**Kick-off: remote pond-spraying drone**

Fish farms treat their carp ponds from boats or by hand from the bank, which is slow and puts people among the chemicals. They want a battery multicopter sprayer that a pilot flies over the mobile network from an office, and that recharges on its own landing pad. We plan 40 a year.

What it must do:
- Carry 7 kg of liquid and spray it out within 8 minutes.
- Fly for 15 minutes, reckoned with the tank half full.
- Come back with its load if one rotor stops over the water.
- Show the pilot the view ahead and the ground below, and have a second way, independent of the network, to stop the rotors.

Limits:
- Dry, with batteries, no more than 25 kg, as two people carry it.
- With rotors turning, it stays within a circle of 2.3 m.
- For transport it folds by hand, with propellers on and no plug undone, to stand on a trailer bed 1.9 m square.
- Tank and batteries each come out by hand while the other stays in.
- It survives a 3 g landing with a full tank.
- The body keeps out splashing water to IP44. Whatever sits outside the body must stand wet air.

The landing pad exists. It has two flat contact strips, 560 mm apart between centres, and supplies 5 A at no more than 60 V DC. An empty aircraft must be charged overnight, in 8 hours.

We have our own machining, sheet-metal, welding, printing and assembly shops, and an electronics bench. Suppliers cover castings, forgings, extrusions, stampings, plastic and rubber mouldings, formed sheet, plating, circuit boards and the usual drone components. Neither we nor they laminate carbon parts to our drawings.

# The design

## Weight, thrust and the stopped rotor

I budget 13 kg for the aircraft and 7.6 kg for packs: 20.6 kg dry, 27.6 kg with liquid, or 271 N. The stopped rotor decides the layout. Lift and yaw must both stay balanced, so the remaining rotors of the lost one's hand carry half the weight.

| Choice | Options | Result |
|---|---|---|
| Rotors | Four | With one stopped, cannot stay level without spinning |
| | Six, 734 mm propellers at the 2.3 m limit | Four carry 68 N each, about 2.5 N m: twice the rated torque of the motor below |
| | **Eight, 533 mm** | Three share 135 N: 45 N each, about 50 N with trim |
| Folding | Downwards | Rotor is 491 mm from a pivot 380 mm up, so it meets the ground |
| | Arms that come off | Plugs must be undone |
| | **Level, all the same way** | Propellers stay on |
| Tank | Block ahead of the packs | 7 litres, 260 x 190 mm in section, is 142 mm long, and its middle sits about 140 mm forward |
| | **U round the packs** | Part of the liquid lies beside the packs |

The motors stand on a 1520 mm circle. Neighbours are 582 mm apart, which leaves 49 mm between blade tips.

## Rotor drive

Full throttle is 82 N a rotor, 656 N in all, or 2.4 times the weight. It takes 2.2 N m, so the rated 1.2 N m gives 45 N. A full-tank hover needs 34 N.

A 170 rpm/V outrunner makes 0.056 N m/A. Peak torque draws 39 A from a 40 A controller, which is tight, so full throttle is limited to ten seconds. No-load current comes on top: the maker must confirm the controller for it, or a larger one goes in. At 44.4 V the no-load speed is 7,500 rpm, above the 6,300 needed; the drop under load, with low packs, is still to be worked out. Two 698 bearings share one bore. Thrust passes from the shaft's clip through the lower bearing, a spacer and the upper bearing into a lip of the base.

With half a tank each rotor lifts 30 N. Ideal power is 218 W each, 1.7 kW in all; at about 44 % overall efficiency that is 4 kW. Four 22.2 V, 16 Ah packs hold 1,420 Wh. Two in series by two in parallel charge to 50.4 V, under the pad's 60 V.

## An arm that folds with its wires inside

At the pivot, thrust makes 82 x 0.491 = 40 N m. A milled clevis, 36 mm square, holds a two-leaved knuckle on an 8 mm shoulder screw. The wires pass between the leaves. A disc spring clamps the bronze sleeve with 1.25 kN, which gives about 3 N m of friction at a coefficient of 0.25, more than the rotor's 2.2 N m. Below 0.18 it falls short, so it must be measured. A 6 mm plunger locks the arm at 0 and 90°, and a dog screw in an arc slot stops it there.

The tube is 25 x 0.8 mm. Where the knuckle's spigot ends it sees 82 x 0.424 = 35 N m over 357 mm³: 98 MPa, against about 500 for 7075-T6.

Each clevis is bolted between two 2 mm plates, 38 mm apart at their middles. For bending, the pair is about 270 times as stiff as one 4 mm plate of equal weight.

## Carrying 17 kg between the skids

Liquid, packs, tank and cradle are about 17 kg: 500 N at 3 g, on two hangers. The liquid sits forward, so I allow the front hanger 60 %, or 150 N at each end. Without help from the knee braces, it sees 150 x 0.113 = 17 N m. At its tray-screw holes that is 103 MPa, against 276 for 6061-T6.

The skids rest on rubber pads between the feet and the skids' ends. At 3 g each pad takes 203 N, 132 mm from the foot's middle. If the legs take no bending, that is 150 MPa in the 18 x 0.8 mm tube, against about 500. Knee braces make triangles of legs and hangers against sway.

## Forty sets a year

This volume rules out injection tools.

| Pieces | Material | Process and what it asks |
|---|---|---|
| Centre plates, decks | 6061, 2 mm | Laser; flat, with clinch nuts for threads |
| Clevises; knuckles, pods | 7075; 6061 | Milled; cutter radii in the pockets |
| Motor bases, bells | 6061 | Turned, with the fits true to each other; then milled |
| Motor shafts | Stainless 303 | Turned, seats ground |
| Arm tubes, legs, rungs, skids | 7075, 0.8 mm wall | Sawn; all but the rungs drilled in jigs |
| Hangers | 6061, 1.5 mm wall | Sawn, drilled in a jig |
| Tray | 6061, 1.5 mm | Laser, folded at 6 mm inside radius |
| Pack carrier | 5052, 2 mm | Laser, folded at 2 mm |
| Shell, hull, dome | ASA, 1.5 mm | Formed over one-sided tools; needs draft |
| Belly covers, tees, mounts | PA12 | Powder printed; sockets 0.3 mm larger in diameter than their tubes |
| Tank | HDPE, 3 mm | Rotationally moulded; rounded edges |
| Tank fittings, handles | HDPE | Turned or milled, welded on |

Motor kits, propellers, controllers, packs, plungers, cameras, pump, valve and nozzles are bought.

## Wires, water and signals

With all rotors at rated torque the packs give 132 A: two AWG8 feeds at 66 A, then AWG14 at 16.5 A in each arm. No fuse lies before the rotors, as its opening would drop the aircraft. The charging rings are dead in flight, behind diodes.

The flight controller, 90 g with its plate, stands on four dampers of 0.6 N/mm. That gives 26 Hz, well below the rotors' 73 Hz at 4,400 rpm, and their 58 Hz or so in an empty hover. The LTE modem carries the flight link, and a separate radio receiver has a motor cut.

The pump draws from a sump in the tank's nose through 8 x 6 mm hose. The suction hose hangs in a 30 mm radius loop so that it does not kink.

## Building and servicing

Clevises, legs' brackets and power board go on the lower plate. Arms, wired and run on the bench, are pinned in before the upper plate closes the frame. Avionics and hull follow. The lower unit is built apart and held by four pins. Shell, dome, tank, packs and propellers come last.

Two thumb screws and two push-in hoses free the tank, which slides out forward. The packs ride on one carrier, which is unplugged, unlatched and pulled out aft.

## Against the brief

| Target | Verdict |
|---|---|
| 40 a year | Met: no piece needs an injection tool |
| 7 kg of liquid | Tank estimated at 7.6 litres; to be tested |
| Sprayed in 8 minutes | Needs 0.9 L/min from a 2.5 L/min pump; to be tested |
| 15 minutes, half tank | 4 kW takes 1,000 of 1,420 Wh; to be tested. Held at full weight, about 12 minutes |
| One rotor stopped | About 50 N on the busiest, above the rated 45 and below the peak 82: a short return only. How long the motors stand it must be worked out against the way home, or stronger ones fitted; to be tested |
| Views, second stop | Met: front camera tilts by hand from level to straight down, landing camera, radio motor cut for someone within radio range |
| 25 kg dry | Budget 20.6 kg; aluminium and wiring may bring it near 22; to be weighed |
| 2.3 m circle | Met: 1520 + 533 = 2053 mm |
| 1.9 m square, folded | Met: 1.64 m with blades along the arms |
| Tank and packs separately | Met: tank comes out forward, packs aft |
| 3 g landing | Hangers and skids met; legs, braces, the tray under the tank's nose, and printed feet and runners to be tested |
| IP44 body | Gasket, foam tape and sealed grommets; to be tested. Motors, controllers and battery board are outside, varnished or potted. The packs are outside too, only partly sheltered by the deck above them; to be tested in spray. Motor bearings, pump and valve must be ordered sealed, which isn't specified yet |
| Pad strips, voltage | Spacing met: rings 560 mm apart. Voltage open: only a fuse and diodes lie before the packs, so the buyer must say whether the pad stops at 50.4 V; if not, a charge regulator is needed |
| 8 hours' charge | 32 Ah / 5 A = 6.4 hours plus the taper; to be tested |

These weak spots stay open:
- The suction hose clears the ground by only about 15 mm, so rough grass will touch it; it needs a guard or a higher loop.
- An arm folds fully only after the three ahead of it have been started, with all blades laid along the arms; the order must be marked on them.
- The liquid sits forward. Even 100 mm forward it makes 6.9 N m, which the outermost rotors trim with about 2 N each; the stopped-rotor sum must include it.

design.py (build123d, millimetres) builds the pieces and their assembly, and ends with product, the parts list, where each made piece names the folder of its shop programs. Its other words: bodies: what moves as one, the first standing still; joins: how the copies of a body hold; joints: a tree, each at 0 in the pose drawn; stops: copies that meet at the end of a range; order: each copy with the way it comes from, and how far; show: about six seconds of the product at work; carries: the load of its use; yearly: how many are made in a year; spec: the ratings, loads, sizes and flows of such a product; drives: what moves each axis; tools: tool points with their payload; balances: it walks, flies, swims or balances; harnesses: wires and cables with their ends, holds and runs, cut to length. Part 1 of 4:

FILE: design.py
"""LTE spray drone: eight folding arms on a lobed body, with tank, packs and pump between two skids. The nose is +X."""

import functools
import itertools
import math

from build123d import *


SUB, ADD = Mode.SUBTRACT, Mode.ADD
CLOSE_M3, CLEAR_M3, CLOSE_M4, CLEAR_M4 = 3.2, 3.4, 4.2, 4.5
PILOT, CLINCH_HOLE = 2.3, 4.2  # for a tapping screw of 2.9; for a self-clinching M3 nut
GLUE_GAP, GLUE_LINE = 0.3, 0.19  # on the diameter of printed sockets; on the dome


def polar(r, degrees):
    return r * math.cos(math.radians(degrees)), r * math.sin(math.radians(degrees))


def span(size, middle=0):
    return middle - size / 2, middle + size / 2


def corners(x, y):
    return [(x, y), (-x, y), (-x, -y), (x, -y)]


def mirrored(quarter):
    """The corners of a whole outline, from those of its first quarter."""
    half = quarter + [(-x, y, *r) for x, y, *r in quarter[::-1] if x]
    return half + [(x, -y, *r) for x, y, *r in half[::-1] if y]


def turned(point, degrees):
    c, s = polar(1, degrees)
    return point[0] * c - point[1] * s, point[0] * s + point[1] * c


# Skeleton
MOTOR_R, ARM_Z = 760, 380
ARM_ANGLES = [22.5 + 45 * k for k in range(8)]
BLADE_ANGLES = [0, 20, 150, 0, 45, 160, 25, 10]
BUTT_R, FOLD = 261, 90  # where each fold leaves the body; the arms swing level, all the same way round

# Fold: x runs outward from the body's rim
ROOT_SIDE, ROOT_BACK, ROOT_NOSE, ROOT_WALL, BULKHEAD = 36, 91, 16, 2, 25.5
ROOT_SCREWS = [(x, y) for x in (-85, -55) for y in (-13.5, 13.5)]
ROOT_SLOT, ROOT_SLOT_W = -53, 18
FORK, FORK_BACK, TONGUE, WIRE_SLOT, SLOT_END, KNUCKLE = 26, 21, 25.7, 17.5, 21, 25
PIN_X, PIN_Y, PIN_D, PIN_PLAY = 8, 10, 8, 0.03
PIVOT, QUADRANT = (PIN_X, -PIN_Y), ROOT_SIDE / 2 + PIN_Y
PIVOT_SLEEVE, SLEEVE_PRESS, PIVOT_SHOULDER, PIVOT_THREAD = 11, 0.04, 35, 11
DISC_SPRING, DISC_FREE, DISC_FITTED = (12.5, 6.2, 1), 1.2, 1.05  # 1.25 kN, which gives the pivot 3 N m of friction
LOCK_D, LOCK_EYE, LOCK_THREAD, LOCK_STROKE, LOCK_BODY = 6, 6.03, 10, 5, 12
LOCK_EYES = [(PIN_X, PIN_Y), (PIN_X - 2 * PIN_Y, -PIN_Y)]  # spread and folded
CHEEK, LOCK_NOSE = (ROOT_SIDE - FORK) / 2, 4.7
STOP_THREAD, STOP_DOG, STOP_SLOT = 6, (4, 3), 4.2
BUSH_L, BUSH_BORE, BUSH_OFFSET, ROOT_WAY = 8, 8, 3, 20
TUBE_D, TUBE_WALL, TUBE_SCREW, POD_SCREW_ANGLE = 25, 0.8, 10, 135
SPIGOT_D, SPIGOT_BORE, GRIP = TUBE_D - 2 * TUBE_WALL - 0.2, 19.5, 50  # the bore passes the arm's plugs
SPIGOT_MOUTH, MOUTH_DEPTH = 21, 28  # the wall is thinner where the tube has taken over the moment

# Motor pod: about the rotor's axis
POD_D, POD_H, POD_WALL, POD_ROOF, LID = 68, 30, 1.3, 4, 1
NECK_END, NECK_ROUND, NECK_R, NECK_CHAMFER = -86, -42, 13, 5
EAR_X, EAR_HALF, EAR_Z, EAR_SCREWS, EAR_SCREW_Z = (-74, -52), 8, -23, (-68.5, -57.5), -18.5
SLIT, SLIT_END, POD_GRIP, THROAT_X, THROAT_WAY = 3, -44, 45, -39, 21
LAMP_SEAT, LAMP_WALL, LAMP_THREAD, LAMP_RIB = 33, 8, 8, 13
LID_SCREWS, LID_BOSS = [polar(29, a) for a in (0, 120, 240)], 7.6
TUBE_L = MOTOR_R + NECK_END + POD_GRIP - BUTT_R - KNUCKLE
ESC_X, ESC_W, ESC_H, ESC_PAD, ESC_SCREWS = (-26, 16), 26, 12, 0.5, [(-20, -5), (12, 5)]
ROOF_Z, ROOF_WINDOW, ROOF_WINDOW_Y = POD_H / 2 - POD_ROOF, (19, 13), 21

# Motor: z from the top of the pod
MOTOR_D, MOTOR_H = 67, 28
MOTOR_SCREWS = [polar(20, 45 + 90 * k) for k in range(4)]
LEAD_R, AIR_WAY_R, SCREW_SPOKE = 23, (15, 28), 12
BASE_D, BASE_H, LIP_D = 60, 4, 16.5
SHAFT_D, BEARING_D, BEARING_SEAT, BEARING_W, UPPER_BEARING = 8, 19, 19.03, 6, 13  # two 698 bearings, set in retaining compound
STATOR_D, STATOR_BORE, STACK, SLOTS, POLES, AIR_GAP = 60, 24, (7, 19), 24, 28, 0.4
RING_Z, RING_BORE, RING_PLAY, BELL_Z = (4.5, 22), 64.4, 0.03, 22  # the bonded bell is trimmed with balancing putty to G6.3
BELL_WINDOWS, WINDOW_R, SPOKE = 6, (18, 29), 5
SHIM, CLIP_T, BELL_PRESS = 0.5, 0.7, 0.024  # the shim is chosen on fitting to take up the end play
PROP_D, PROP_PITCH, HUB_D, HUB_H, PROP_BOSS, CAP_T = 533, 178, 30, 7, 10, 2
PROP_SCREWS = [polar(10, 45 + 90 * k) for k in range(4)]  # the usual seat of four M3 on a 20 circle
BLADE = [(12, 17, 6), (30, 24, 6), (55, 39, 5.5), (85, 50, 5), (120, 50, 4.5), (160, 44, 3.5), (200, 36, 3), (240, 26, 2), (PROP_D / 2, 13, 1.2)]  # radius, chord, thickness

# Centre frame
PLATE, POST_D, POST_TAP = 2, 7, 8
LOWER_TOP, UPPER_UNDER = ARM_Z - ROOT_SIDE / 2, ARM_Z + ROOT_SIDE / 2
LOWER_UNDER, UPPER_TOP = LOWER_TOP - PLATE, UPPER_UNDER + PLATE
PLATE_TIP, PLATE_WAIST, PLATE_NOSE = (213, 19), 135, 186
LOWER_OPENING = [(156, 28), (128, 86), (104, 98), (64, 128), (20, 150)]  # a quarter of the inside of each plate's ring
UPPER_OPENING = [(102, 13, 8), (116, 14, 6), (142, 50, 10), (134, 72, 10), (104, 80, 10), (94, 114, 12), (66, 120, 8), (50, 83, 8), (28, 83, 6), (24, 122, 10)]
HUB_RING, HUB_SPOKE, HULL_TAB, LOBE_SLOT = (50, 62), 12, 14, (40, 26)
FRAME_POSTS, HULL_POSTS, SHELL_POSTS, DOME_POSTS = corners(108, 108), corners(98, 72), corners(48, 104), [(109, 0), (-109, 0)]
HATCH_SCREWS, HATCH_TOP = corners(36, 90), UPPER_TOP + PLATE
CABLE_WAYS, PUMP_WAY = [(88, 0), (-88, 0)], (-74, -74)
ARM_TIE_R, DECK_TIES, HULL_TIE, TIE_H = 122, [(-58, 40), (-58, -40)], (90, -52), 3.5
BOARD, HEAVY_BOARD, SPACER_H = 1.6, 2, 6
POWER_FLATS, POWER_TAIL, POWER_HOLES = 124, (-112, 24), [(0, 56), (56, 0), (0, -56), (-106, 18), (-106, -18)]
REGULATOR_AT, REGULATOR_SIZE, REGULATOR_HOLES = (0, 156), (116, 68), corners(53, 29)
CONTROLLER_AT, CONTROLLER_SIZE = (20, 0), (56, 44, 17)
DAMPERS, DAMPER_H, DAMPER_NECK = corners(35, 29), 10, 6  # 4 x 0.6 N/mm under 90 g: 26 Hz, against the rotors' 73 and 147 Hz
COMPUTER_AT, COMPUTER_SIZE = (166, 0), (56, 72, 20)
MODEM_AT, MODEM_SIZE = (0, -156), (64, 44, 15)
RECEIVER_AT, RECEIVER_SIZE = (-160, 0), (44, 28, 13)
EAR_REACH, EAR_T = 5, 2
MAST_SCREWS, MAST_H, GNSS_D, GNSS_SCREWS = corners(8, 16), 156, 64, [(14, 0), (-14, 0)]

# Sockets on the boards
VOLTS, PHASE_AMPS, ARM_AMPS, FEED_AMPS = 44.4, 21.4, 16.5, 66  # with all eight rotors at their rated torque; the hover with a full tank takes five sixths of it
ARM_SOCKETS = [turned((53.5, 10 * (-1) ** k), a) for k, a in enumerate(ARM_ANGLES)]
THROTTLE_SOCKETS = [turned((48, -4 * (-1) ** k), a) for k, a in enumerate(ARM_ANGLES)]
THROTTLE_PINS = [1, 2, 3, 4, 8, 7, 6, 5]
FEED_PADS, FEED_PITCH, FEED_HOLE, THROTTLE_SOCKET = [(-88, 6.5), (-88, -6.5)], 14, 5, (0, -20)
LINK_SOCKETS, CONVERTER_XS, INLET_AT = [(2, 16), (2, 34), (2, 25)], (-35, 0, 35), (-9, -3)  # spray, main and auxiliary
SOCKET_ROW, SWITCH_XS, AUX_X, FLIGHT_X, BACKUP_X, COMPUTER_X = -27.6, (-41, -28.5, -17), -4, 10, 25, 40
PACK_SOCKETS, FEED_SOCKETS, CHARGE_SOCKET = [(-7.5, y) for y in (13.5, 40.5, -13.5, -40.5)], [(7.5, 33), (7.5, -33)], (19, 0)
PACK_NETS = [("GND", "MID_P"), ("MID_P", "VBAT"), ("MID_S", "VBAT"), ("GND", "MID_S")]

# Covers: an eighth of the outline at the rim and at the flat deck
RIM = [(260, 0), (257, 45), (248, 84), (233, 109), (205, 124), (172, 135), (150, 150)]
DECK = [(140, 0), (138, 22), (132, 42), (124, 58), (114, 72), (104, 84), (94, 94)]
SKIN, SHELL_RIM, HULL_RIM, HULL_TUCK = 1.5, 377, 379, 3
SHELL_TOP, HULL_FLOOR = UPPER_TOP + ROOT_SIDE + SKIN, LOWER_UNDER - ROOT_SIDE - SKIN
NOTCH_R, NOTCH_W, NOTCH_CORNER = 231, 38, 4.2
SWAGE_W, SWAGE_FROM, SWAGE_H, SWAGE_FALL = 90, 116, 3, 14
HULL_HALF, SEAM, LAP = 132, 1, 4
RIM_TAPE, COVER_PLAY, INTAKES = (4, 2), 0.3, [(x, z) for x in (-29, 29) for z in (360, 365.5, 371)]
BELLY_SCREWS = [(-42, 150), (42, 150), (0, 194)]
GROMMET_D, SMALL_GROMMET_D = 32, 14
BEACON_AT, BEACON_SCREWS, BEACON_HOLE, BUTTON_AT = (-128, 0), [(0, -12), (0, 12)], (-118, 0), (-98, 44)
BEACON_LAMP = (-18, 0, -8)
BUTTON_HOLE, SEAL_SEAT = 13.5, 0.8  # sealing washers of 1 are squeezed by a fifth
GASKET, GASKET_SEAT = 4, 2.7  # closed-cell foam, squeezed by a third
DOME_R, DOME_H, DOME_FLAT, SKIRT_R, SKIRT_H = 100, 98.5, 80, 120, 9
DOME_Z = SHELL_TOP + GASKET_SEAT
DOME_TOP = DOME_Z + DOME_H
HOUSING_X, HOUSING_D, HOUSING_H, HOUSING_HOLE, HOUSING_FOOT = -39, 92, 147.5, 70, 0.7
VENT_L, VENT_HOLES, VENT_Z = 126, (-40, -20, 0, 20, 40), 5.5

# Landing gear: stations run up the leg from the skid's axis
LEG_X, SKID_Y, SKID_Z, SPLAY = 98, 280, 12, 22
LEG_D, RUNG_D, GEAR_WALL, LEG_SPAN = 22, 18, 0.8, (12, 300)
SLEEVE_D, BRANCH_D = 27, 23
SKID_L, SKID_TIP, SKID_PADS, SKID_PAD_L, CONTACT_X = 520, (38, 26), 230, 38, -150
TIP_SCREW, SKID_BOSS, LEG_BOSS = 7, 12.5, 14
RUNGS, RUNG_SEAT = (118, 174), 13
HANGER_D, HANGER_WALL, HANGER_Z, HANGER_SOCKET, SOCKET_D, HANGER_BOLT = 16, 1.5, 34, (214, 254), 24, 228
BRACE_AT, BRACE_FOOT, BRACE_W, BRACE_T = 203, 152, 12, 3
FOOT_BOLT, FOOT_TOP, HEAD_BOLT, HEAD_FROM, HEAD_SHOULDER, RELEASE_AT = 55, 65, 270, 262, 314, 328
HEAD_TONGUE, BRACKET_W, BRACKET_SLOT, BRACKET_EYE, RELEASE_D = 11.6, 25, 12, 11, 6
RELEASE_Y, RELEASE_Z = SKID_Y - polar(RELEASE_AT, SPLAY)[1], SKID_Z + polar(RELEASE_AT, SPLAY)[0]
BRACKET_H, BRACKET_SPAN, BRACKET_SCREWS = LOWER_UNDER - RELEASE_Z, (-21, 15), [(-6, -15), (6, -15), (0, 9)]
NOZZLE_AT, NOZZLE_REACH, NOZZLE_THREAD = 78, (-34, 24), 16

# Cradle and tank
TRAY_TOP, TRAY_T, PAD = HANGER_Z - HANGER_D / 2, 1.5, 3
TRAY_Z = TRAY_TOP - TRAY_T
TRAY_TAIL, FENCE_X, TRAY_HALF, FENCE_TOP, FENCE_RELIEF, BEND_R = -156, (-130, 116), 138, 53, 127, 6
LIP_X, LIP_HALF, LIP_ANGLE, LIP_L = 180, 70, 60, 24  # the tank's front stop
FENCE_WINDOWS, FENCE_WINDOW_Z = [(-36, -8), (-2, 46), (52, 100)], (37, 48)
TRAY_SCREWS = (-62, 62)
SUMP_Z, TANK_HALF, TANK_WALL, TANK_EDGE = TRAY_TOP + PAD, 133, 3, 10
TANK_FLOOR, SUMP_X = HANGER_Z + HANGER_D / 2 + 3, 146  # the floor lies over the hangers, and drains into a sump in the nose
TANK_BACK, TANK_FRONT, TANK_DECK, TANK_SADDLE, TANK_HUMP = -155, 191, 214, 184, 228
TANK_SIDE = [(TANK_BACK, TANK_FLOOR, 16), (112, TANK_FLOOR, 10), (124, SUMP_Z, 12), (TANK_FRONT, SUMP_Z, 26), (TANK_FRONT, TANK_DECK, 11), (56, TANK_DECK, 14), (33, TANK_SADDLE, 10),
             (-15, TANK_SADDLE, 10), (-31, TANK_HUMP, 12), (-74, TANK_HUMP, 12), (-82, TANK_SADDLE, 10), (TANK_BACK, TANK_SADDLE, 38)]  # x, z, corner radius
FILLER_X, FILLER_HOLE, FILLER_THREAD, FILLER_PITCH, CAP_D = 130, 82, 96, 2, 112
FLUTES, FLUTE_R, FLUTE_DEPTH = 12, 9, 3
HANDLE_Y, HANDLE_T = 110.5, 15
OUTLET_AT, RETURN_AT, BOSS_HOLE, BOSS_H = (TANK_BACK, -HANDLE_Y, 74), (-52, -HANDLE_Y), 14, 3
PLUG_AT, PLUG_HOLE = (TANK_FRONT, -HANDLE_Y, 196), 6
PACK, PACK_X, STRAP_W, LINER = (190, 76, 65), -30, 20, 1  # four 16 Ah packs
(PACK_BACK, PACK_FRONT), BAY_END, BAY_HALF = span(PACK[0], PACK_X), 70, 88
CARRIER_Z, CARRIER_X, CARRIER_HALF, CARRIER_LIP, CARRIER_LOCK, CARRIER_NOSE = 44.5, (-184, 62), 79.5, (25, 40), (-135, 62), 7.5
CARRIER_TOP, CARRIER_STOP, RUNNER_TOP = CARRIER_Z + PLATE, PACK_FRONT + LINER, CARRIER_Z + 5
PACK_Z = CARRIER_TOP + LINER
DECK_POSTS, CROSS_HOSE, CHARGE_WAY = [(x, y) for x in (-120, 50) for y in (-83, 83)], (-147, 33), -128
BOX_X, BOX_SIZE, BATTERY_BOARD, BATTERY_HOLES = -114, (70, 140, 24), (64, 132), [(27, 61), (-27, 61), (-27, -61), (27, -61)]
BOX_SCREWS, BAR_W, BAR_SCREWS = [(22, -75), (22, 75)], 33, [(0, -72), (0, 72)]
BAR_PAD, BAR_LIFT = 8, 6  # foam, squeezed by a quarter, takes up the moulding's scatter

# Spray gear on the starboard side
PUMP_PLATE, PUMP_GRIP, HOSE_D, HOSE_BORE = 4, 16, 8, 6
HOSE_END, SUCTION_BEND = 9, 30  # a hose runs straight until it is out of its port; the suction hose hangs in a loop too wide to kink
PUMP_FACE = -TRAY_HALF - PUMP_PLATE
PUMP_AT, PUMP_SCREWS = (-182, PUMP_FACE - 25, 46), [(x, z) for x in (32, 46) for z in (30, 54)]
VALVE_AT, VALVE_LEAN, VALVE_SCREWS = (-160, PUMP_FACE - 13, 218), 22, [(0, -18), (0, -54)]
PUMP_PLATE_SCREWS = [(-120, 42), (-76, 42)]
STAY_FOOT, STAY_W = (-140, -79), 24

# Cameras
CAMERA_PIVOT, CAMERA_TILT, CAMERA_SIZE, CAMERA_BACK, CAMERA_RISE = (170, -168, 309), 32, (54, 52, 78), 14, 6
CAMERA_SCREWS, LUG, CAMERA_ARM, CAMERA_CLAMP_AT = (-20, 30), 8, 16, 290
SENSOR_X, SENSOR_W, SENSOR_HALF, SHELF = 28, 44, 15, 7
LANDING_AT, LANDING_SCREWS = (SENSOR_X, -240, 102), [(-26, -12), (26, -12)]
HEIGHT_AT, HEIGHT_SCREWS = (-20, -200, 155), [(-19, 0), (19, 0)]


def at(point, axis=(0, 0, 1)):
    """The place at a point, with z along an axis."""
    return Plane(origin=point, z_dir=axis).location


def rod(d, a, b, mode=ADD):
    """A round boss or hole from a to b."""
    way = Vector(b) - Vector(a)
    add(Solid.make_cylinder(d / 2, way.length, Plane(origin=a, z_dir=way)), mode=mode)


def holes(d, points, z0, z1, mode=SUB):
    for x, y in points:
        rod(d, (x, y, z0), (x, y, z1), mode)


def block(xs, ys, zs, mode=ADD, r=0):
    """A pad or pocket between three pairs of faces, with upright corners of radius r."""
    solid = Solid.make_box(xs[1] - xs[0], ys[1] - ys[0], zs[1] - zs[0], Plane((xs[0], ys[0], zs[0])))
    add(solid.fillet(r, solid.edges().filter_by(Axis.Z)) if r else solid, mode=mode)


def outline(points):
    """A sketch through corners (x, y) or (x, y, radius)."""
    with BuildSketch() as sketch:
        plain = [p[:2] for p in points]
        turning = sum(a[0] * b[1] - a[1] * b[0] for a, b in zip(plain, plain[1:] + plain[:1]))
        Polygon(*(plain if turning > 0 else plain[::-1]), align=None)
        for x, y, r in (p for p in points if len(p) > 2):
            fillet(sketch.vertices().sort_by_distance((x, y, 0))[0], r)
    return sketch.sketch


def across(sketch, ys, mode=ADD):
    """A side view (x, z), extruded between two values of y."""
    extrude(Plane.XZ.offset(-ys[0]) * sketch, ys[1] - ys[0], dir=(0, 1, 0), mode=mode)


def lengthwise(sketch, xs, mode=ADD):
    """An end view (y, z), extruded between two values of x."""
    extrude(Plane.YZ.offset(xs[0]) * sketch, xs[1] - xs[0], dir=(1, 0, 0), mode=mode)


def spun(profile, mode=ADD, place=Location()):
    """A half section (radius, z), revolved about z."""
    plane = Plane(place)
    revolve(place * (Plane.XZ * outline(profile)), Axis(plane.origin, plane.z_dir), mode=mode)


def make_turned(profile):
    with BuildPart() as piece:
        spun(profile)
    return piece.part


def make_ring(outer, inner, height):
    with BuildPart() as ring:
        with BuildSketch():
            Circle(outer / 2)
            Circle(inner / 2, mode=SUB)
        extrude(amount=height)
    return ring.part


def leg_place(x, side):
    """On the skid's axis, with z up the leg and -y inboard. side: 1 port, -1 starboard."""
    return Pos(x, side * SKID_Y, SKID_Z) * Rot(0, 0, 90 - 90 * side) * Rot(SPLAY, 0, 0)


def point(place, *xyz):
    return tuple(round(v, 3) for v in (place * Pos(*xyz)).position)


def way(place, *xyz):
    return tuple(round(v, 6) for v in (place * Pos(*xyz)).position - place.position)


# ---------------------------------------------------------------- covers

def all_round(eighth):
    quarter = eighth + [(y, x) for x, y in eighth[-2:0:-1]]
    return [Vector(turned(p, 90 * k)) for k in range(4) for p in quarter]


@functools.cache
def lobed(z_rim, z_deck, inset, lean):
    """The four-lobed body between its rim and its flat deck. Its flank is part of an ellipse, which starts lean degrees from its widest."""
    rim, deck = all_round(RIM), all_round(DECK)
    rim = [p - (rim[(k + 1) % len(rim)] - rim[k - 1]).normalized().cross(Vector(0, 0, 1)) * inset for k, p in enumerate(rim)]
    arc = [polar(1, lean + (86 - lean) * k / 7) for k in range(8)]
    wires = []
    for c, s in arc:
        inward, rise = (arc[0][0] - c) / (arc[0][0] - arc[-1][0]), (s - arc[0][1]) / (arc[-1][1] - arc[0][1])
        points = [a + (b - a) * inward + Vector(0, 0, z_rim + (z_deck - z_rim) * rise) for a, b in zip(rim, deck)]
        wires.append(Wire([Edge.make_spline(points[3:] + points[:3], periodic=True, parameters=list(range(len(points) + 1)))]))
    return Solid.make_loft(wires)


def shell_body(wall=0):
    return lobed(SHELL_RIM - 4, SHELL_TOP - wall, wall, 6)


@functools.cache
def swaged_body(wall=0):
    """The shell with a raised band along each side lobe, which fades out above the rim."""
    half, top = SWAGE_W / 2 - 1.5 * wall, SHELL_TOP + 2 * SWAGE_H
    with BuildPart() as band:
        extrude(Pos(0, SWAGE_FROM, SHELL_TOP) * Rot(90 - SWAGE_FALL, 0, 0) * outline([(-half - 32, -40), (half + 32, -40), (half - 16, 20), (16 - half, 20)]), 200, both=True)
        lengthwise(outline([(SWAGE_FROM + 2.2 * wall - 2 * (SHELL_TOP - z), z) for z in (top, SHELL_RIM)] + [(300, SHELL_RIM), (300, top)]), span(300), Mode.INTERSECT)
        add(lobed(SHELL_RIM - 4, SHELL_TOP + SWAGE_H - wall, wall + 0.6, 6), mode=Mode.INTERSECT)
    return shell_body(wall) + [band.part, Rot(0, 0, 180) * band.part]


def hull_body(wall=0):
    return lobed(HULL_RIM + 4, HULL_FLOOR + wall, HULL_TUCK + wall * 1.1, 12)


def arm_notches():
    with BuildSketch() as notches:
        with PolarLocations(NOTCH_R + 30, len(ARM_ANGLES), ARM_ANGLES[0]):
            RectangleRounded(60, NOTCH_W, NOTCH_CORNER)
    return notches.sketch


def shell_opening():
    with BuildSketch() as opening:
        RectangleRounded(2 * DOME_R - 6, 2 * DOME_FLAT - 16, 45)
    return opening.sketch


def make_shell():
    with BuildPart() as shell:
        add(swaged_body())
        split(bisect_by=Plane.XY.offset(SHELL_RIM), keep=Keep.TOP)
        add(swaged_body(SKIN), mode=SUB)
        extrude(arm_notches(), DOME_TOP, mode=SUB)
        extrude(shell_opening(), DOME_TOP, mode=SUB)
        holes(CLEAR_M4, SHELL_POSTS, UPPER_TOP, DOME_TOP)
        holes(POST_D + 2, DOME_POSTS, UPPER_TOP, DOME_TOP)
    return shell.part


@functools.cache
def underside():
    with BuildPart() as bowl:
        add(hull_body())
        split(bisect_by=Plane.XY.offset(HULL_RIM), keep=Keep.BOTTOM)
        add(hull_body(SKIN), mode=SUB)
        extrude(arm_notches(), DOME_TOP, mode=SUB)
    return bowl.part


def shifted(points, by):
    return [(x + by[0], y + by[1]) for x, y in points]


HULL_HOLES = [(CLEAR_M4, HULL_POSTS), (CLEAR_M3, shifted(BEACON_SCREWS, BEACON_AT)), (BUTTON_HOLE, [BUTTON_AT]), (7, [BEACON_HOLE]), (SMALL_GROMMET_D, [PUMP_WAY, CABLE_WAYS[0]])]


def make_hull():
    with BuildPart() as hull:
        add(underside())
        block(span(600), span(2 * HULL_HALF), (0, DOME_TOP), Mode.INTERSECT)
        for d, points in [(GROMMET_D, CABLE_WAYS[1:]), *HULL_HOLES]:
            holes(d, points, HULL_FLOOR - 1, LOWER_UNDER)
    return hull.part


def make_belly_cover():
    with BuildPart() as trim:  # two raked ribs and a keel, standing 2.5 proud
        for s in (-1, 1):
            across(outline([(s * 48, 324), (s * 54, 324), (s * 76, 366), (s * 70, 366)]), (168, 270))
        block(span(14), (208, 240), (HULL_FLOOR, 356), r=5)
        add(hull_body(-2.5), mode=Mode.INTERSECT)
        add(hull_body(SKIN / 2), mode=SUB)
    with BuildPart() as bosses:
        holes(11, BELLY_SCREWS, HULL_FLOOR - 1, LOWER_UNDER, ADD)
        for x in (-LEG_X, LEG_X):  # wells, which close round the leg brackets above their slots
            block(span(BRACKET_W + 4, x), (HULL_HALF + SEAM, RELEASE_Y + BRACKET_SPAN[1] + 2), (HULL_FLOOR - 1, LOWER_UNDER - 6))
        add(hull_body(SKIN / 2), mode=Mode.INTERSECT)
    with BuildPart() as lap:  # covers the seam to the hull
        block(span(600), (HULL_HALF - LAP, HULL_HALF + LAP), (0, SHELL_RIM - 2))
        add(hull_body(-SKIN - COVER_PLAY), mode=Mode.INTERSECT)
        add(hull_body(SKIN / 2), mode=SUB)
        add(hull_body(-COVER_PLAY).split(Plane.XZ.offset(-HULL_HALF - SEAM)), mode=SUB)
    with BuildPart() as cover:
        add(underside())
        block(span(600), (HULL_HALF + SEAM, 300), (0, DOME_TOP), Mode.INTERSECT)
        add(trim.part)
        add(bosses.part)
        add(lap.part)
        holes(7.5, BELLY_SCREWS, HULL_FLOOR - 5, LOWER_UNDER - 3)
        holes(CLEAR_M3 + 0.2, BELLY_SCREWS, HULL_FLOOR, LOWER_UNDER)
        for x in (-LEG_X, LEG_X):
            block(span(BRACKET_W + 1, x), (RELEASE_Y + BRACKET_SPAN[0] - 0.5, RELEASE_Y + BRACKET_SPAN[1] + 0.5), (HULL_FLOOR - 5, LOWER_UNDER - 2), SUB)
        for x, z in INTAKES:
            block(span(54, x), (225, 270), span(3, z), SUB)
    return cover.part


def make_intake_filter():  # behind the slots
    with BuildPart() as patch:
        block(span(120), (215, 270), (INTAKES[0][1] - 4.5, INTAKES[-1][1] + 4.5))
        add(hull_body(SKIN), mode=Mode.INTERSECT)
        add(hull_body(SKIN + 0.8), mode=SUB)
    return patch.part


def make_rim_seal(angle):  # inside the shell's rim, from arm to arm; the edge below squeezes it by a quarter
    high, thick = RIM_TAPE
    with BuildPart() as tape:
        apex = polar(NOTCH_W / 2 / polar(1, ARM_ANGLES[0])[1], angle)
        extrude(Plane.XY.offset(SHELL_RIM) * outline(shifted([(0, 0), *(polar(300, angle + s * ARM_ANGLES[0]) for s in (-1, 1))], apex)), high)
        add(shell_body(SKIN), mode=Mode.INTERSECT)
        add(shell_body(SKIN + thick), mode=SUB)
    return tape.part


def make_root_collar(hand):  # walls off an arm's notch from shell to hull, and carries their rims
    half, level = NOTCH_W / 2 + 2.5, SHELL_RIM + RIM_TAPE[0]
    with BuildPart() as blank:
        block((NOTCH_R - 2.5, BUTT_R), span(2 * half), (HULL_FLOOR, SHELL_TOP))
        block((NOTCH_R, BUTT_R + 10), span(NOTCH_W), (HULL_FLOOR, SHELL_TOP), SUB, r=NOTCH_CORNER)
        block((NOTCH_R, BUTT_R - FORK_BACK - 1), span(2 * half), span(ROOT_SIDE + 3, ARM_Z))
        block((0, BUTT_R), span(ROOT_SIDE + GLUE_GAP), span(ROOT_SIDE + GLUE_GAP, ARM_Z), SUB)
    with BuildPart() as collar:
        for inside, keep in ((shell_body(SKIN + COVER_PLAY), Keep.TOP), (hull_body(SKIN + COVER_PLAY), Keep.BOTTOM)):
            add((Rot(0, 0, hand * ARM_ANGLES[0]) * blank.part).split(Plane.XY.offset(level), keep) & inside)
    return collar.part


def make_left_root_collar():
    return make_root_collar(1)


def make_right_root_collar():
    return make_root_collar(-1)


@functools.cache
def dome_body(wall=0, below=0):
    """The dome from its rim at z = 0: a skirt, a crown and two flats, all with draft."""
    high, ledge = DOME_H, SKIRT_H - wall
    flat = lambda z: DOME_FLAT - wall - z * math.tan(math.radians(3))
    with BuildPart() as dome:
        with BuildSketch(Plane.XZ):
            with BuildLine():
                crown = Spline((DOME_R - wall, ledge), (71 - wall * 0.68, high - 27 - wall * 0.73), (6, high - wall), tangents=[(-0.15, 1), (-1, 0.03)])
                Polyline(crown @ 1, (0, high - wall), (0, -below), (SKIRT_R - wall + below * 0.3, -below), (SKIRT_R - wall - ledge * 0.3, ledge), crown @ 0)
            make_face()
        revolve(axis=Axis.Z)
        lengthwise(outline([(flat(-20), -20), (flat(120), 120), (-flat(120), 120), (-flat(-20), -20)]), span(300), Mode.INTERSECT)
        fillet(dome.edges().filter_by(lambda e: abs(e.center().Y) > DOME_FLAT - 3 and 1 < e.center().Z < SKIRT_H - 2), 6 - wall)
    return dome.part


def make_dome():
    with BuildPart() as dome:
        add(dome_body())
        add(dome_body(SKIN, 1), mode=SUB)
        for x, s in corners(DOME_FLAT, 1):  # the sheet rounds off the skirt's edges
            lengthwise(outline([(s * (DOME_FLAT - 1.4), SKIRT_H + 0.1), (s * DOME_FLAT, SKIRT_H + 0.1), (s * DOME_FLAT, SKIRT_H - 1.3)]), span(37, x), SUB)
        holes(HOUSING_HOLE, [(HOUSING_X, 0)], SKIRT_H, 120)
        add(Solid.make_cylinder(HOUSING_HOLE / 2 + 0.6, 120, Plane((HOUSING_X, 0, SKIRT_H))) - dome_body(0.25), mode=SUB)  # deburred
        holes(CLEAR_M4, DOME_POSTS, 0, SKIRT_H + 1)
        for x in VENT_HOLES:
            rod(4, (x, -DOME_R, VENT_Z), (x, DOME_R, VENT_Z), SUB)
    return dome.part


def make_dome_vent():
    """A drip rail over the dome's breather holes; z is square to the dome's flat."""
    with BuildPart() as vent:
        with BuildSketch():
            RectangleRounded(VENT_L, 10, 2)
        extrude(amount=5)
        chamfer(vent.edges().group_by(Axis.Z)[-1], 1)
        for x in VENT_HOLES:
            block(span(10, x), (-6, 3), (0, 2.5), SUB)
    return vent.part


def make_dome_gasket():
    with BuildPart() as gasket:
        with BuildSketch() as band:
            Circle(SKIRT_R + 1)
            Rectangle(300, 2 * DOME_FLAT + 2, mode=Mode.INTERSECT)
            fillet(band.vertices(), 8)
            offset(amount=-6, mode=SUB)
        extrude(amount=GASKET)
    return gasket.part


def make_antenna_housing():
    high, r = HOUSING_H, HOUSING_D / 2
    with BuildPart() as housing:
        spun([(r + 5, 20), (r, high, 7), (0, high), (0, high - SKIN), (r - SKIN, high - SKIN, 5.5), (r + 1.5 - SKIN, 100), (r - 2, 96), (r + 1, 20)], place=Pos(HOUSING_X, 0, 0))
        add(dome_body(-GLUE_LINE), mode=SUB)
        fillet(housing.edges().sort_by(SortBy.LENGTH)[-1], HOUSING_FOOT)  # the foot ends in a round lip, and the glue's bead fills it
    return housing.part


# ---------------------------------------------------------------- centre frame

ROOT_HOLES = [turned((BUTT_R + x, y), a) for a in ARM_ANGLES for x, y in ROOT_SCREWS]
BRACKET_HOLES = [(lx + s * x, s * (RELEASE_Y + y)) for lx, s in corners(LEG_X, 1) for x, y in BRACKET_SCREWS]
BELLY_HOLES = [turned(p, a) for a in (0, 180) for p in BELLY_SCREWS]


def ears(size):
    return [(0, s * (size[1] / 2 + EAR_REACH)) for s in (-1, 1)]


UNIT_HOLES = [p for size, place in ((COMPUTER_SIZE, COMPUTER_AT), (MODEM_SIZE, MODEM_AT), (RECEIVER_SIZE, RECEIVER_AT)) for p in shifted(ears(size), place)]
LOWER_NUTS = POWER_HOLES + BELLY_HOLES
UPPER_NUTS = UNIT_HOLES + shifted(REGULATOR_HOLES, REGULATOR_AT) + HATCH_SCREWS
HATCH_NUTS = shifted(MAST_SCREWS, (HOUSING_X, 0))


def plate_blank():
    with BuildSketch() as blank:
        tip = turned(PLATE_TIP, ARM_ANGLES[0])
        heel = turned((PLATE_TIP[0], -PLATE_TIP[1]), ARM_ANGLES[0])
        add(outline(mirrored([(PLATE_NOSE, 0, 60), (*heel, 6), (*tip, 6), (PLATE_WAIST, PLATE_WAIST, 40), (*tip[::-1], 6), (*heel[::-1], 6)])))
        with Locations(ROOT_HOLES):
            Circle(CLEAR_M4 / 2, mode=SUB)
        with Locations(FRAME_POSTS):
            Circle(CLEAR_M3 / 2, mode=SUB)
    return blank.sketch


def make_lower_plate():
    """A ring carries the roots and the legs; its spokes and hub carry the arms' wires and the power board."""
    with BuildSketch() as windows:
        add(outline(mirrored(LOWER_OPENING)))
        Circle(HUB_RING[1], mode=SUB)
        with PolarLocations(ARM_TIE_R, len(ARM_ANGLES), ARM_ANGLES[0]):
            Rectangle(2 * (ARM_TIE_R - HUB_RING[0]), HUB_SPOKE, mode=SUB)
        with Locations((POWER_HOLES[-1][0], 0)):  # from spoke to spoke, under the board's tail
            Rectangle(HUB_SPOKE, 2 * polar(ARM_TIE_R, ARM_ANGLES[0])[1], mode=SUB)
        for x, y in HULL_POSTS:
            SlotCenterPoint((x, math.copysign(FRAME_POSTS[0][1], y)), (x, y), HULL_TAB, mode=SUB)
        offset(amount=-5)
        offset(amount=5)
    with BuildPart() as plate:
        with BuildSketch():
            add(plate_blank())
            add(windows.sketch, mode=SUB)
            Circle(HUB_RING[0], mode=SUB)
            with Locations(BRACKET_HOLES):
                Circle(CLEAR_M4 / 2, mode=SUB)
            with Locations(HULL_POSTS):
                Circle(CLEAR_M3 / 2, mode=SUB)
        extrude(amount=PLATE)
        holes(CLINCH_HOLE, LOWER_NUTS, 0, PLATE)
    return plate.part


def make_upper_plate():
    """A ring round the hatch, with lugs for the dome, the shell and the avionics deck."""
    with BuildPart() as plate:
        with BuildSketch():
            add(plate_blank())
            add(outline(mirrored(UPPER_OPENING)), mode=SUB)
            with PolarLocations(REGULATOR_AT[1], 2, 90):
                SlotOverall(*LOBE_SLOT, mode=SUB)
            with Locations(SHELL_POSTS + DOME_POSTS):
                Circle(CLEAR_M3 / 2, mode=SUB)
        extrude(amount=PLATE)
        holes(CLINCH_HOLE, UPPER_NUTS, 0, PLATE)
    return plate.part


def make_avionics_deck():
    """Bridges the upper plate's hatch; with it off, the power board and the arms' plugs lie open."""
    with BuildPart() as deck:
        with BuildSketch() as plan:
            Rectangle(132, 96)
            with GridLocations(2 * HATCH_SCREWS[0][0], 0, 2, 1):
                Rectangle(16, 2 * HATCH_SCREWS[0][1] + 12)
            fillet(plan.vertices(), 6)
            with Locations(CONTROLLER_AT):
                Circle(28, mode=SUB)
                with Locations(DAMPERS):
                    Circle(DAMPER_NECK / 2, mode=SUB)
            with Locations(HATCH_SCREWS):
                Circle(CLEAR_M3 / 2, mode=SUB)
        extrude(amount=PLATE)
        holes(CLINCH_HOLE, HATCH_NUTS, 0, PLATE)
    return deck.part


DOME_POST_L, DECK_POST_L = DOME_Z + SKIRT_H - SKIN - UPPER_TOP, TANK_SADDLE - PLATE - RUNNER_TOP


def post_profile(length):
    r = POST_D / 2
    return [(r - 0.3, 0), (r, 0.3), (r, length - 0.3), (r - 0.3, length)]


def make_post(length):
    with BuildPart() as post:
        spun([(0, 0), *post_profile(length), (0, length)])
        holes(3, [(0, 0)], 0, POST_TAP)
        holes(3, [(0, 0)], length - POST_TAP, length)
        holes(2.5, [(0, 0)], 0, POST_TAP + 2)
        holes(2.5, [(0, 0)], length - POST_TAP - 2, length)
    return post.part


def make_standoff():
    return make_post(ROOT_SIDE)


def make_dome_post():
    return make_post(DOME_POST_L)


def make_deck_post():
    return make_post(DECK_POST_L)


def make_damper_plate():
    with BuildPart() as plate:
        with BuildSketch():
            RectangleRounded(2 * DAMPERS[0][0] + 12, 2 * DAMPERS[0][1] + 12, 6)
            Circle(10, mode=SUB)
            with Locations(DAMPERS):
                Circle(DAMPER_NECK / 2, mode=SUB)
        extrude(amount=PLATE)
    return plate.part


def make_mast():
    with BuildPart() as mast:
        block(span(26), span(44), (0, 3), r=4)
        block(span(3), span(44), (0, MAST_H))
        across(outline([(0, 0), (12, 0), (7, MAST_H), (-7, MAST_H), (-12, 0)]), span(2.4))
        rod(46, (0, 0, MAST_H - 3), (0, 0, MAST_H))
        holes(CLEAR_M3, MAST_SCREWS, 0, 3)
        holes(CLEAR_M3, GNSS_SCREWS, MAST_H - 3, MAST_H)
    return mast.part


def power_outline():
    r = POWER_FLATS / 2 / math.cos(math.radians(22.5))
    tail, half = POWER_TAIL
    root = -r + half * math.tan(math.radians(22.5))
    return [*(polar(r, 45 * k) for k in range(-3, 4)), (root, half), (tail, half), (tail, -half), (root, -half)]


def make_board(edge, thickness, screws, wires=()):
    with BuildPart() as board:
        extrude(outline([(*p, 2) for p in edge]), thickness)
        holes(CLOSE_M3, screws, 0, thickness)
        holes(FEED_HOLE, wires, 0, thickness)
    return board.part


def make_power_board():
    return make_board(power_outline(), HEAVY_BOARD, POWER_HOLES, [(x + dx, y) for x, y in FEED_PADS for dx in span(FEED_PITCH)])


def make_regulator_board():
    return make_board(corners(REGULATOR_SIZE[0] / 2, REGULATOR_SIZE[1] / 2), BOARD, REGULATOR_HOLES)


def make_battery_board():
    return make_board(corners(BATTERY_BOARD[0] / 2, BATTERY_BOARD[1] / 2), HEAVY_BOARD, BATTERY_HOLES)


def make_beacon_holder():
    with BuildPart() as holder:
        block((BEACON_LAMP[0], 15), span(18), (-18, 0), r=3)
        block((-6, 6), span(34), (-9, 0), r=5)
        block((BEACON_LAMP[0] + 3, 13), span(13.5), (-16, 0), SUB)  # traps the lamp's nut
        rod(LAMP_THREAD + 0.4, BEACON_LAMP, (0, *BEACON_LAMP[1:]), SUB)
        holes(PILOT, BEACON_SCREWS, -9, 0)
    return holder.part


# ---------------------------------------------------------------- arms

def root_pocket():
    with BuildSketch() as pocket:
        with Locations((-BULKHEAD, 0)):
            Rectangle(ROOT_BACK + 10, ROOT_SIDE - 2 * ROOT_WALL, align=(Align.MAX, Align.CENTER))
        with Locations(ROOT_SCREWS):
            Circle(4.5, mode=SUB)
        fillet(pocket.vertices().filter_by(lambda v: abs(v.Y) > ROOT_SIDE / 2 - ROOT_WALL - 0.1), 5.5)
    return pocket.sketch


def root_plan():
    h = ROOT_SIDE / 2
    return outline([(-ROOT_BACK, -h), (ROOT_NOSE, -h, PIN_X), (ROOT_NOSE, h, PIN_X), (-ROOT_BACK, h)])


def make_root_clevis():
    h = ROOT_SIDE / 2
    with BuildPart() as root:
        extrude(root_plan(), h, both=True)
        extrude(root_pocket(), h, both=True, mode=SUB)
        block((-FORK_BACK, ROOT_NOSE), span(ROOT_SIDE), span(FORK), SUB)
        rod(ROOT_WAY, (-BULKHEAD - 2, 0, 0), (0, 0, 0), SUB)
        with BuildSketch(Plane.XZ):  # leaves four rails, which lie on the plates
            SlotCenterPoint((-ROOT_BACK, 0), (ROOT_SLOT, 0), ROOT_SLOT_W)
        extrude(amount=h, both=True, mode=SUB)
        holes(PIN_D, [PIVOT], -h, h)
        holes(LOCK_THREAD, LOCK_EYES[:1], 0, h)
        holes(STOP_THREAD, LOCK_EYES[:1], -h, 0)
        holes(4, ROOT_SCREWS, -h, h)
    return root.part


def make_cable_bush():  # slit to go round the wires, and squeezed into the bulkhead
    with BuildPart() as bush:
        with BuildSketch():
            Circle(ROOT_WAY / 2 + 0.5)
            with Locations((0, BUSH_OFFSET)):
                Circle(BUSH_BORE / 2, mode=SUB)
                Rectangle(0.6, ROOT_WAY, align=(Align.CENTER, Align.MIN), mode=SUB)
        extrude(amount=BUSH_L)
    return bush.part


def knuckle_plan():
    h = ROOT_SIDE / 2
    with BuildSketch() as plan:
        with Locations(PIVOT):
            Circle(QUADRANT)
        add(outline([(-FORK_BACK, -h), (PIN_X, -h), (PIN_X, h), (-FORK_BACK, h)]), mode=Mode.INTERSECT)
        add(outline([(PIN_X, -h), (KNUCKLE, -h, 3), (KNUCKLE, h, 3), (PIN_X, h)]))
    return plan.sketch


def stop_slot():
    with BuildSketch() as slot:
        with BuildLine(mode=Mode.PRIVATE):
            track = CenterArc(PIVOT, 2 * PIN_Y, 90, FOLD)
        SlotArc(track, STOP_SLOT)
    return slot.sketch


def make_arm_knuckle():  # two quadrants with the wires between them: the upper has the lock's eyes, the lower the stop's slot
    end, r = KNUCKLE + GRIP, SPIGOT_D / 2
    with BuildPart() as knuckle:
        extrude(knuckle_plan(), TONGUE / 2, both=True)
        block((-FORK_BACK, SLOT_END), span(ROOT_SIDE), span(WIRE_SLOT), SUB)
        spun([(0, KNUCKLE), (r, KNUCKLE), (r, end - 0.8), (r - 0.8, end), (0, end)], place=Rot(0, 90, 0))
        rod(SPIGOT_BORE, (SLOT_END - 4, 0, 0), (end, 0, 0), SUB)
        rod(SPIGOT_MOUTH, (end - MOUTH_DEPTH, 0, 0), (end, 0, 0), SUB)
        holes(PIVOT_SLEEVE, [PIVOT], -TONGUE, TONGUE)
        holes(LOCK_EYE, LOCK_EYES, 0, TONGUE)
        extrude(stop_slot(), TONGUE, dir=(0, 0, -1), mode=SUB)
        rod(3, (KNUCKLE + TUBE_SCREW, 0, 0), (KNUCKLE + TUBE_SCREW, r, 0), SUB)
    return knuckle.part


def make_pivot_sleeve():  # stands proud of the knuckle, so that the cheeks clamp its ends
    return make_ring(PIVOT_SLEEVE + SLEEVE_PRESS, PIN_D, FORK)


def make_tube(d, wall, length, cross=()):
    """Along z from 0. cross: each hole's place, angle from x, diameter and depth."""
    with BuildPart() as tube:
        add(make_ring(d, d - 2 * wall, length))
        for z, angle, hole, depth in cross:
            rod(hole, (*polar(d / 2, angle), z), (*polar(d / 2 - depth, angle), z), SUB)
    return tube.part


POD_SCREW = Rot(-POD_SCREW_ANGLE, 0, 0)
POD_SCREW_SEAT = POD_SCREW * Pos(NECK_END + POD_GRIP - TUBE_SCREW, 0, (POD_H - NECK_CHAMFER) / math.sqrt(2))


def make_arm_tube():
    with BuildPart() as tube:
        with BuildSketch(Plane.YZ):
            Circle(TUBE_D / 2)
            Circle(TUBE_D / 2 - TUBE_WALL, mode=SUB)
        extrude(amount=TUBE_L)
        rod(CLOSE_M3, (TUBE_SCREW, 0, 0), (TUBE_SCREW, TUBE_D, 0), SUB)  # in the neutral fibre
        rod(CLOSE_M3, (TUBE_L - TUBE_SCREW, 0, 0), point(POD_SCREW, TUBE_L - TUBE_SCREW, 0, TUBE_D), SUB)
    return tube.part


def pod_plan():
    with BuildSketch() as plan:
        Circle(POD_D / 2)
        with Locations((LAMP_SEAT, 0)):
            Rectangle(10, POD_D, align=(Align.MIN, Align.CENTER), mode=SUB)
        Rectangle(-NECK_END, POD_H, align=(Align.MAX, Align.CENTER))
        fillet(plan.vertices().filter_by(lambda v: NECK_END + 1 < v.X < 0), 12)
    return plan.sketch


def pod_room():  # an even wall, with a rib for the lamp and bosses for the lid
    with BuildSketch() as room:
        add(pod_plan())
        offset(amount=-POD_WALL)
        split(bisect_by=Plane.YZ.offset(THROAT_X))
        with Locations((LAMP_SEAT, 0)):
            RectangleRounded(2 * LAMP_WALL, LAMP_RIB, 1, mode=SUB)
        with Locations(LID_SCREWS[1:]):
            Circle(LID_BOSS / 2, mode=SUB)
        offset(amount=-5.5)
        offset(amount=5.5)
    return room.sketch


def spoked(radii, count, spoke, start=0):
    """The windows between a wheel's spokes."""
    with BuildSketch() as windows:
        Circle(radii[1])
        Circle(radii[0], mode=SUB)
        with PolarLocations(radii[0], count, start):
            Rectangle(30, spoke, mode=SUB)
        fillet(windows.vertices(), 3.2)
    return windows.sketch


def air_ways():  # between the motor's screws, for its leads and cooling air
    return spoked(AIR_WAY_R, len(MOTOR_SCREWS), SCREW_SPOKE, 45)


def roof_windows():  # beside the controller, under two of the motor's air ways
    with BuildSketch() as windows:
        with Locations((0, ROOF_WINDOW_Y), (0, -ROOF_WINDOW_Y)):
            SlotOverall(*ROOF_WINDOW)
    return windows.sketch


def make_motor_pod():
    h, seat = POD_H / 2, NECK_END + POD_GRIP
    with BuildPart() as pod:
        extrude(pod_plan(), h, both=True)
        block((NECK_END, NECK_ROUND), span(POD_D), span(POD_H), SUB)
        lengthwise(outline([(h - NECK_CHAMFER, -h), (h, NECK_CHAMFER - h), (h, h, NECK_R), (-h, h, NECK_R), (-h, NECK_CHAMFER - h), (NECK_CHAMFER - h, -h)]), (NECK_END, NECK_ROUND))
        block(EAR_X, span(2 * EAR_HALF), (EAR_Z, 0))
        extrude(Plane.XY.offset(-h) * pod_room(), POD_H - POD_ROOF, mode=SUB)
        spun([(0, NECK_END), (TUBE_D / 2 + 0.5, NECK_END), (TUBE_D / 2, NECK_END + 0.5), (TUBE_D / 2, seat), (THROAT_WAY / 2, seat), (THROAT_WAY / 2, ESC_X[0]), (0, ESC_X[0])], SUB, Rot(0, 90, 0))
        with BuildSketch(Plane.XY.offset(EAR_Z)):
            SlotCenterPoint((NECK_END, 0), (SLIT_END, 0), SLIT)
        extrude(amount=12, mode=SUB)
        for x in EAR_SCREWS:
            rod(CLEAR_M3, (x, -EAR_HALF, EAR_SCREW_Z), (x, 0, EAR_SCREW_Z), SUB)
            rod(3, (x, 0, EAR_SCREW_Z), (x, EAR_HALF, EAR_SCREW_Z), SUB)
        rod(LAMP_THREAD, (LAMP_SEAT - LAMP_WALL, 0, 0), (LAMP_SEAT, 0, 0), SUB)
        rod(3, point(POD_SCREW_SEAT, 0, 0, 1), point(POD_SCREW_SEAT, 0, 0, -8), SUB)
        holes(3, ESC_SCREWS, 0, h)
        holes(3, LID_SCREWS, -h, 6.5 - h)
        holes(2.5, LID_SCREWS, -h, 8.5 - h)
        holes(LIP_D, [(0, 0)], 0, h)
        extrude(roof_windows(), h, mode=SUB)
        with Locations(*(at((x, y, ROOF_Z), (0, 0, -1)) for x, y in MOTOR_SCREWS)):
            CounterSinkHole(CLEAR_M4 / 2, 4.48, POD_ROOF, 90)
    return pod.part


def make_pod_lid():
    with BuildPart() as lid:
        with BuildSketch():
            add(pod_plan())
            split(bisect_by=Plane.YZ.offset(THROAT_X - POD_WALL))
            with Locations(LID_SCREWS):
                Circle(CLEAR_M3 / 2, mode=SUB)
            with GridLocations(8, 0, 5, 1):
                SlotOverall(30, 3, rotation=90, mode=SUB)
        extrude(amount=LID)
    return lid.part


# ---------------------------------------------------------------- motors, inside

BEARING_TOP = UPPER_BEARING + BEARING_W
BASE_OUTSIDE = [(BASE_D / 2, 0), (BASE_D / 2, BASE_H), (14, BASE_H), (14, STACK[0]), (STATOR_BORE / 2 - 0.03, STACK[0]), (STATOR_BORE / 2 - 0.03, BEARING_TOP + 0.7), (STATOR_BORE / 2 - 0.5, BEARING_TOP + 1.2)]
BASE_INSIDE = [(BEARING_SEAT / 2 + 0.4, 0), (BEARING_SEAT / 2, 0.4), (BEARING_SEAT / 2, BEARING_TOP), (LIP_D / 2, BEARING_TOP), (LIP_D / 2, BEARING_TOP + 1.2)]


def make_motor_base():
    with BuildPart() as base:
        spun(BASE_OUTSIDE + BASE_INSIDE[::-1])
        holes(4, MOTOR_SCREWS, 0, BASE_H)
        extrude(air_ways(), BASE_H, mode=SUB)
    return base.part


def make_bearing_spacer():
    return make_ring(BEARING_D - 0.1, LIP_D, UPPER_BEARING - BEARING_W)


SHAFT_R, SHAFT_END, SHAFT_GROOVE = SHAFT_D / 2, -3, -SHIM - CLIP_T - 0.05

SHAFT_PROFILE = [(SHAFT_R - 0.4, SHAFT_END), (SHAFT_R, SHAFT_END + 0.4), (SHAFT_R, BELL_Z), (SHAFT_R + BELL_PRESS / 2, BELL_Z + 0.5), (SHAFT_R + BELL_PRESS / 2, MOTOR_H),
                 (PROP_BOSS / 2 - 0.03, MOTOR_H), (PROP_BOSS / 2 - 0.03, MOTOR_H + 4.5), (PROP_BOSS / 2 - 0.5, MOTOR_H + 5)]


def make_motor_shaft():  # the groove takes a DIN 6799 clip of size 6
    with BuildPart() as shaft:
        spun([(0, SHAFT_END), *SHAFT_PROFILE, (0, MOTOR_H + 5)])
        spun([(3, SHAFT_GROOVE), (5, SHAFT_GROOVE), (5, -SHIM), (3, -SHIM)], SUB)
    return shaft.part


BELL_OUTSIDE = [(RING_BORE / 2 - 0.35, BELL_Z - 2.5), ((RING_BORE - RING_PLAY) / 2, BELL_Z - 2.2), ((RING_BORE - RING_PLAY) / 2, BELL_Z), (MOTOR_D / 2, BELL_Z), (MOTOR_D / 2, BELL_Z + 1.5),
                (MOTOR_D / 2 - 1.5, BELL_Z + 2.5), (HUB_D / 2 + 2, BELL_Z + 3.5), (HUB_D / 2, MOTOR_H)]
BELL_INSIDE = [(RING_BORE / 2 - 1.7, BELL_Z - 2.5), (RING_BORE / 2 - 1.7, BELL_Z), (SHAFT_R, BELL_Z), (SHAFT_R, MOTOR_H - 0.3), (SHAFT_R + 0.3, MOTOR_H)]


def bell_windows():
    return spoked(WINDOW_R, BELL_WINDOWS, SPOKE)


def make_motor_bell():
    with BuildPart() as bell:
        spun(BELL_OUTSIDE + BELL_INSIDE[::-1])
        extrude(bell_windows(), MOTOR_H, mode=SUB)
        holes(3, PROP_SCREWS, BELL_Z, MOTOR_H)
    return bell.part


def make_motor_stator():
    with BuildPart() as stator:
        with BuildSketch(Plane.XY.offset(STACK[0])):
            Circle(STATOR_D / 2)
            Circle(STATOR_BORE / 2, mode=SUB)
            with PolarLocations(STATOR_D / 2, SLOTS, 180 / SLOTS):
                Rectangle(22, 1, mode=SUB)
        extrude(amount=STACK[1] - STACK[0])
        with BuildSketch(Plane.XY.offset(STACK[0] - 2)):  # the coils
            with PolarLocations(24, SLOTS):
                Trapezoid(5.8, 8.5, 83, rotation=90)
        extrude(amount=STACK[1] - STACK[0] + 4)
    return stator.part


def make_magnet_ring():
    with BuildPart() as ring:
        with BuildSketch(Plane.XY.offset(STACK[0])):
            Circle(RING_BORE / 2 + 0.5)
            Circle(STATOR_D / 2 + AIR_GAP, mode=SUB)
            with PolarLocations(STATOR_D / 2, POLES):
                Rectangle(8, 1.2, mode=SUB)
        extrude(amount=STACK[1] - STACK[0])
        spun([(RING_BORE / 2, RING_Z[0]), (MOTOR_D / 2, RING_Z[0]), (MOTOR_D / 2, RING_Z[1]), (RING_BORE / 2, RING_Z[1])])
    return ring.part


def make_propeller(hand):
    """hand: 1 turns anticlockwise seen from above, -1 clockwise."""
    sections = []
    for r, chord, thick in BLADE:
        pitch = min(math.degrees(math.atan(PROP_PITCH / (2 * math.pi * r))), (r - BLADE[0][0]) / 2)
        foil = lambda rows: [(r, hand * y, z + HUB_H / 2) for y, z in (turned((u * chord, v * thick), pitch) for u, v in rows)]
        upper, lower = foil([(0.5, 0), (0.42, 0.32), (0.15, 0.52), (-0.2, 0.38), (-0.5, 0)]), foil([(-0.5, 0), (-0.2, -0.3), (0.15, -0.44), (0.42, -0.3), (0.5, 0)])
        sections.append(Wire([Edge.make_spline(upper), Edge.make_spline(lower)]))
    blade = Solid.make_loft(sections)
    with BuildPart() as propeller:
        rod(HUB_D, (0, 0, 0), (0, 0, HUB_H))
        with PolarLocations(0, 2):
            add(blade)
        holes(PROP_BOSS, [(0, 0)], 0, HUB_H)
        holes(CLOSE_M3, PROP_SCREWS, 0, HUB_H)
    return propeller.part


def make_hub_cap():
    with BuildPart() as cap:
        with BuildSketch():
            Circle(HUB_D / 2)
            Circle(3, mode=SUB)
            with Locations(PROP_SCREWS):
                Circle(CLEAR_M3 / 2, mode=SUB)
        extrude(amount=CAP_T)
    return cap.part


# ---------------------------------------------------------------- landing gear

def bracket_side():
    with BuildSketch() as side:
        a, b = BRACKET_SPAN
        add(outline([(a, BRACKET_H), (a, BRACKET_H - 16, 8), (-BRACKET_EYE, 6, 20), (-BRACKET_EYE, -BRACKET_EYE, 10.5), (BRACKET_EYE, -BRACKET_EYE, 10.5), (BRACKET_EYE, 6, 20), (b, BRACKET_H - 16, 8), (b, BRACKET_H)]))
    return side.sketch


BRACKET_THROAT, BRACKET_TAP = 28, 10
BRACKET_WINDOW, BRACKET_WINDOW_AT = (16, 20, 5.5), (-3, 27)  # inside the belly cover's well, between the screws


def bracket_window():
    with BuildSketch() as window:
        with Locations(BRACKET_WINDOW_AT):
            RectangleRounded(*BRACKET_WINDOW)
    return window.sketch


def make_leg_bracket():
    """About the release pin."""
    with BuildPart() as bracket:
        lengthwise(bracket_side(), span(BRACKET_W))
        lengthwise(bracket_window(), span(BRACKET_W), SUB)
        block(span(BRACKET_SLOT), span(60), (-BRACKET_EYE, BRACKET_THROAT), SUB)
        rod(RELEASE_D, (-BRACKET_W, 0, 0), (BRACKET_W, 0, 0), SUB)
        holes(4, BRACKET_SCREWS, BRACKET_H - BRACKET_TAP, BRACKET_H)
        holes(3.3, BRACKET_SCREWS, BRACKET_H - BRACKET_TAP - 2.5, BRACKET_H)
    return bracket.part


HEAD_END = RELEASE_AT + 9
HEAD_OUTSIDE = [(SLEEVE_D / 2 - 0.8, HEAD_FROM), (SLEEVE_D / 2, HEAD_FROM + 0.8), (SLEEVE_D / 2, LEG_SPAN[1] + 4), (10, HEAD_SHOULDER), (10, HEAD_END - 4), (4, HEAD_END)]  # the cone leads the tongue into its slot
HEAD_INSIDE = [(LEG_D / 2 + 0.6, HEAD_FROM), (LEG_D / 2 + 0.1, HEAD_FROM + 0.5), (LEG_D / 2 + 0.1, LEG_SPAN[1])]
HEAD_HOLLOW, HEAD_FLOOR = 18, HEAD_SHOULDER - 4


def make_leg_head():
    with BuildPart() as head:
        spun([*HEAD_OUTSIDE, (0, HEAD_END), (0, LEG_SPAN[1]), *HEAD_INSIDE[::-1]])
        holes(HEAD_HOLLOW, [(0, 0)], LEG_SPAN[1], HEAD_FLOOR)
        for s in (-1, 1):
            block(span(10, s * (HEAD_TONGUE / 2 + 5)), span(30), (HEAD_SHOULDER, HEAD_END), SUB)
        rod(RELEASE_D, (-10, 0, RELEASE_AT), (10, 0, RELEASE_AT), SUB)
        rod(CLOSE_M4, (0, -20, HEAD_BOLT), (0, 20, HEAD_BOLT), SUB)
    return head.part


LEG_HOLES = [(z - LEG_SPAN[0], angle, CLOSE_M4, LEG_D + 2) for z, angle in ((FOOT_BOLT, 90), (BRACE_AT, 180), (HEAD_BOLT, 90))]  # the bolts set and clock tees and head while the glue cures
SKID_HOLES = [*((z, 90, CLOSE_M3, RUNG_D + 2) for z in span(2 * LEG_X, SKID_L / 2)), *((z, 180, CLOSE_M3, 4) for z in (TIP_SCREW, SKID_L - TIP_SCREW))]
RUNG_L = 2 * (LEG_X - RUNG_SEAT)


def make_leg():
    return make_tube(LEG_D, GEAR_WALL, LEG_SPAN[1] - LEG_SPAN[0], LEG_HOLES)


def make_rung():
    return make_tube(RUNG_D, GEAR_WALL, RUNG_L)


def make_skid():
    return make_tube(RUNG_D, GEAR_WALL, SKID_L, SKID_HOLES)


def socket(d, floor, mouth):
    """A socket for a tube of diameter d, with a lead-in at its mouth."""
    r, depth = (d + GLUE_GAP) / 2, (Vector(mouth) - Vector(floor)).length
    spun([(0, 0), (r, 0), (r, depth - 0.6), (r + 0.6, depth), (0, depth)], SUB, at(floor, Vector(mouth) - Vector(floor)))
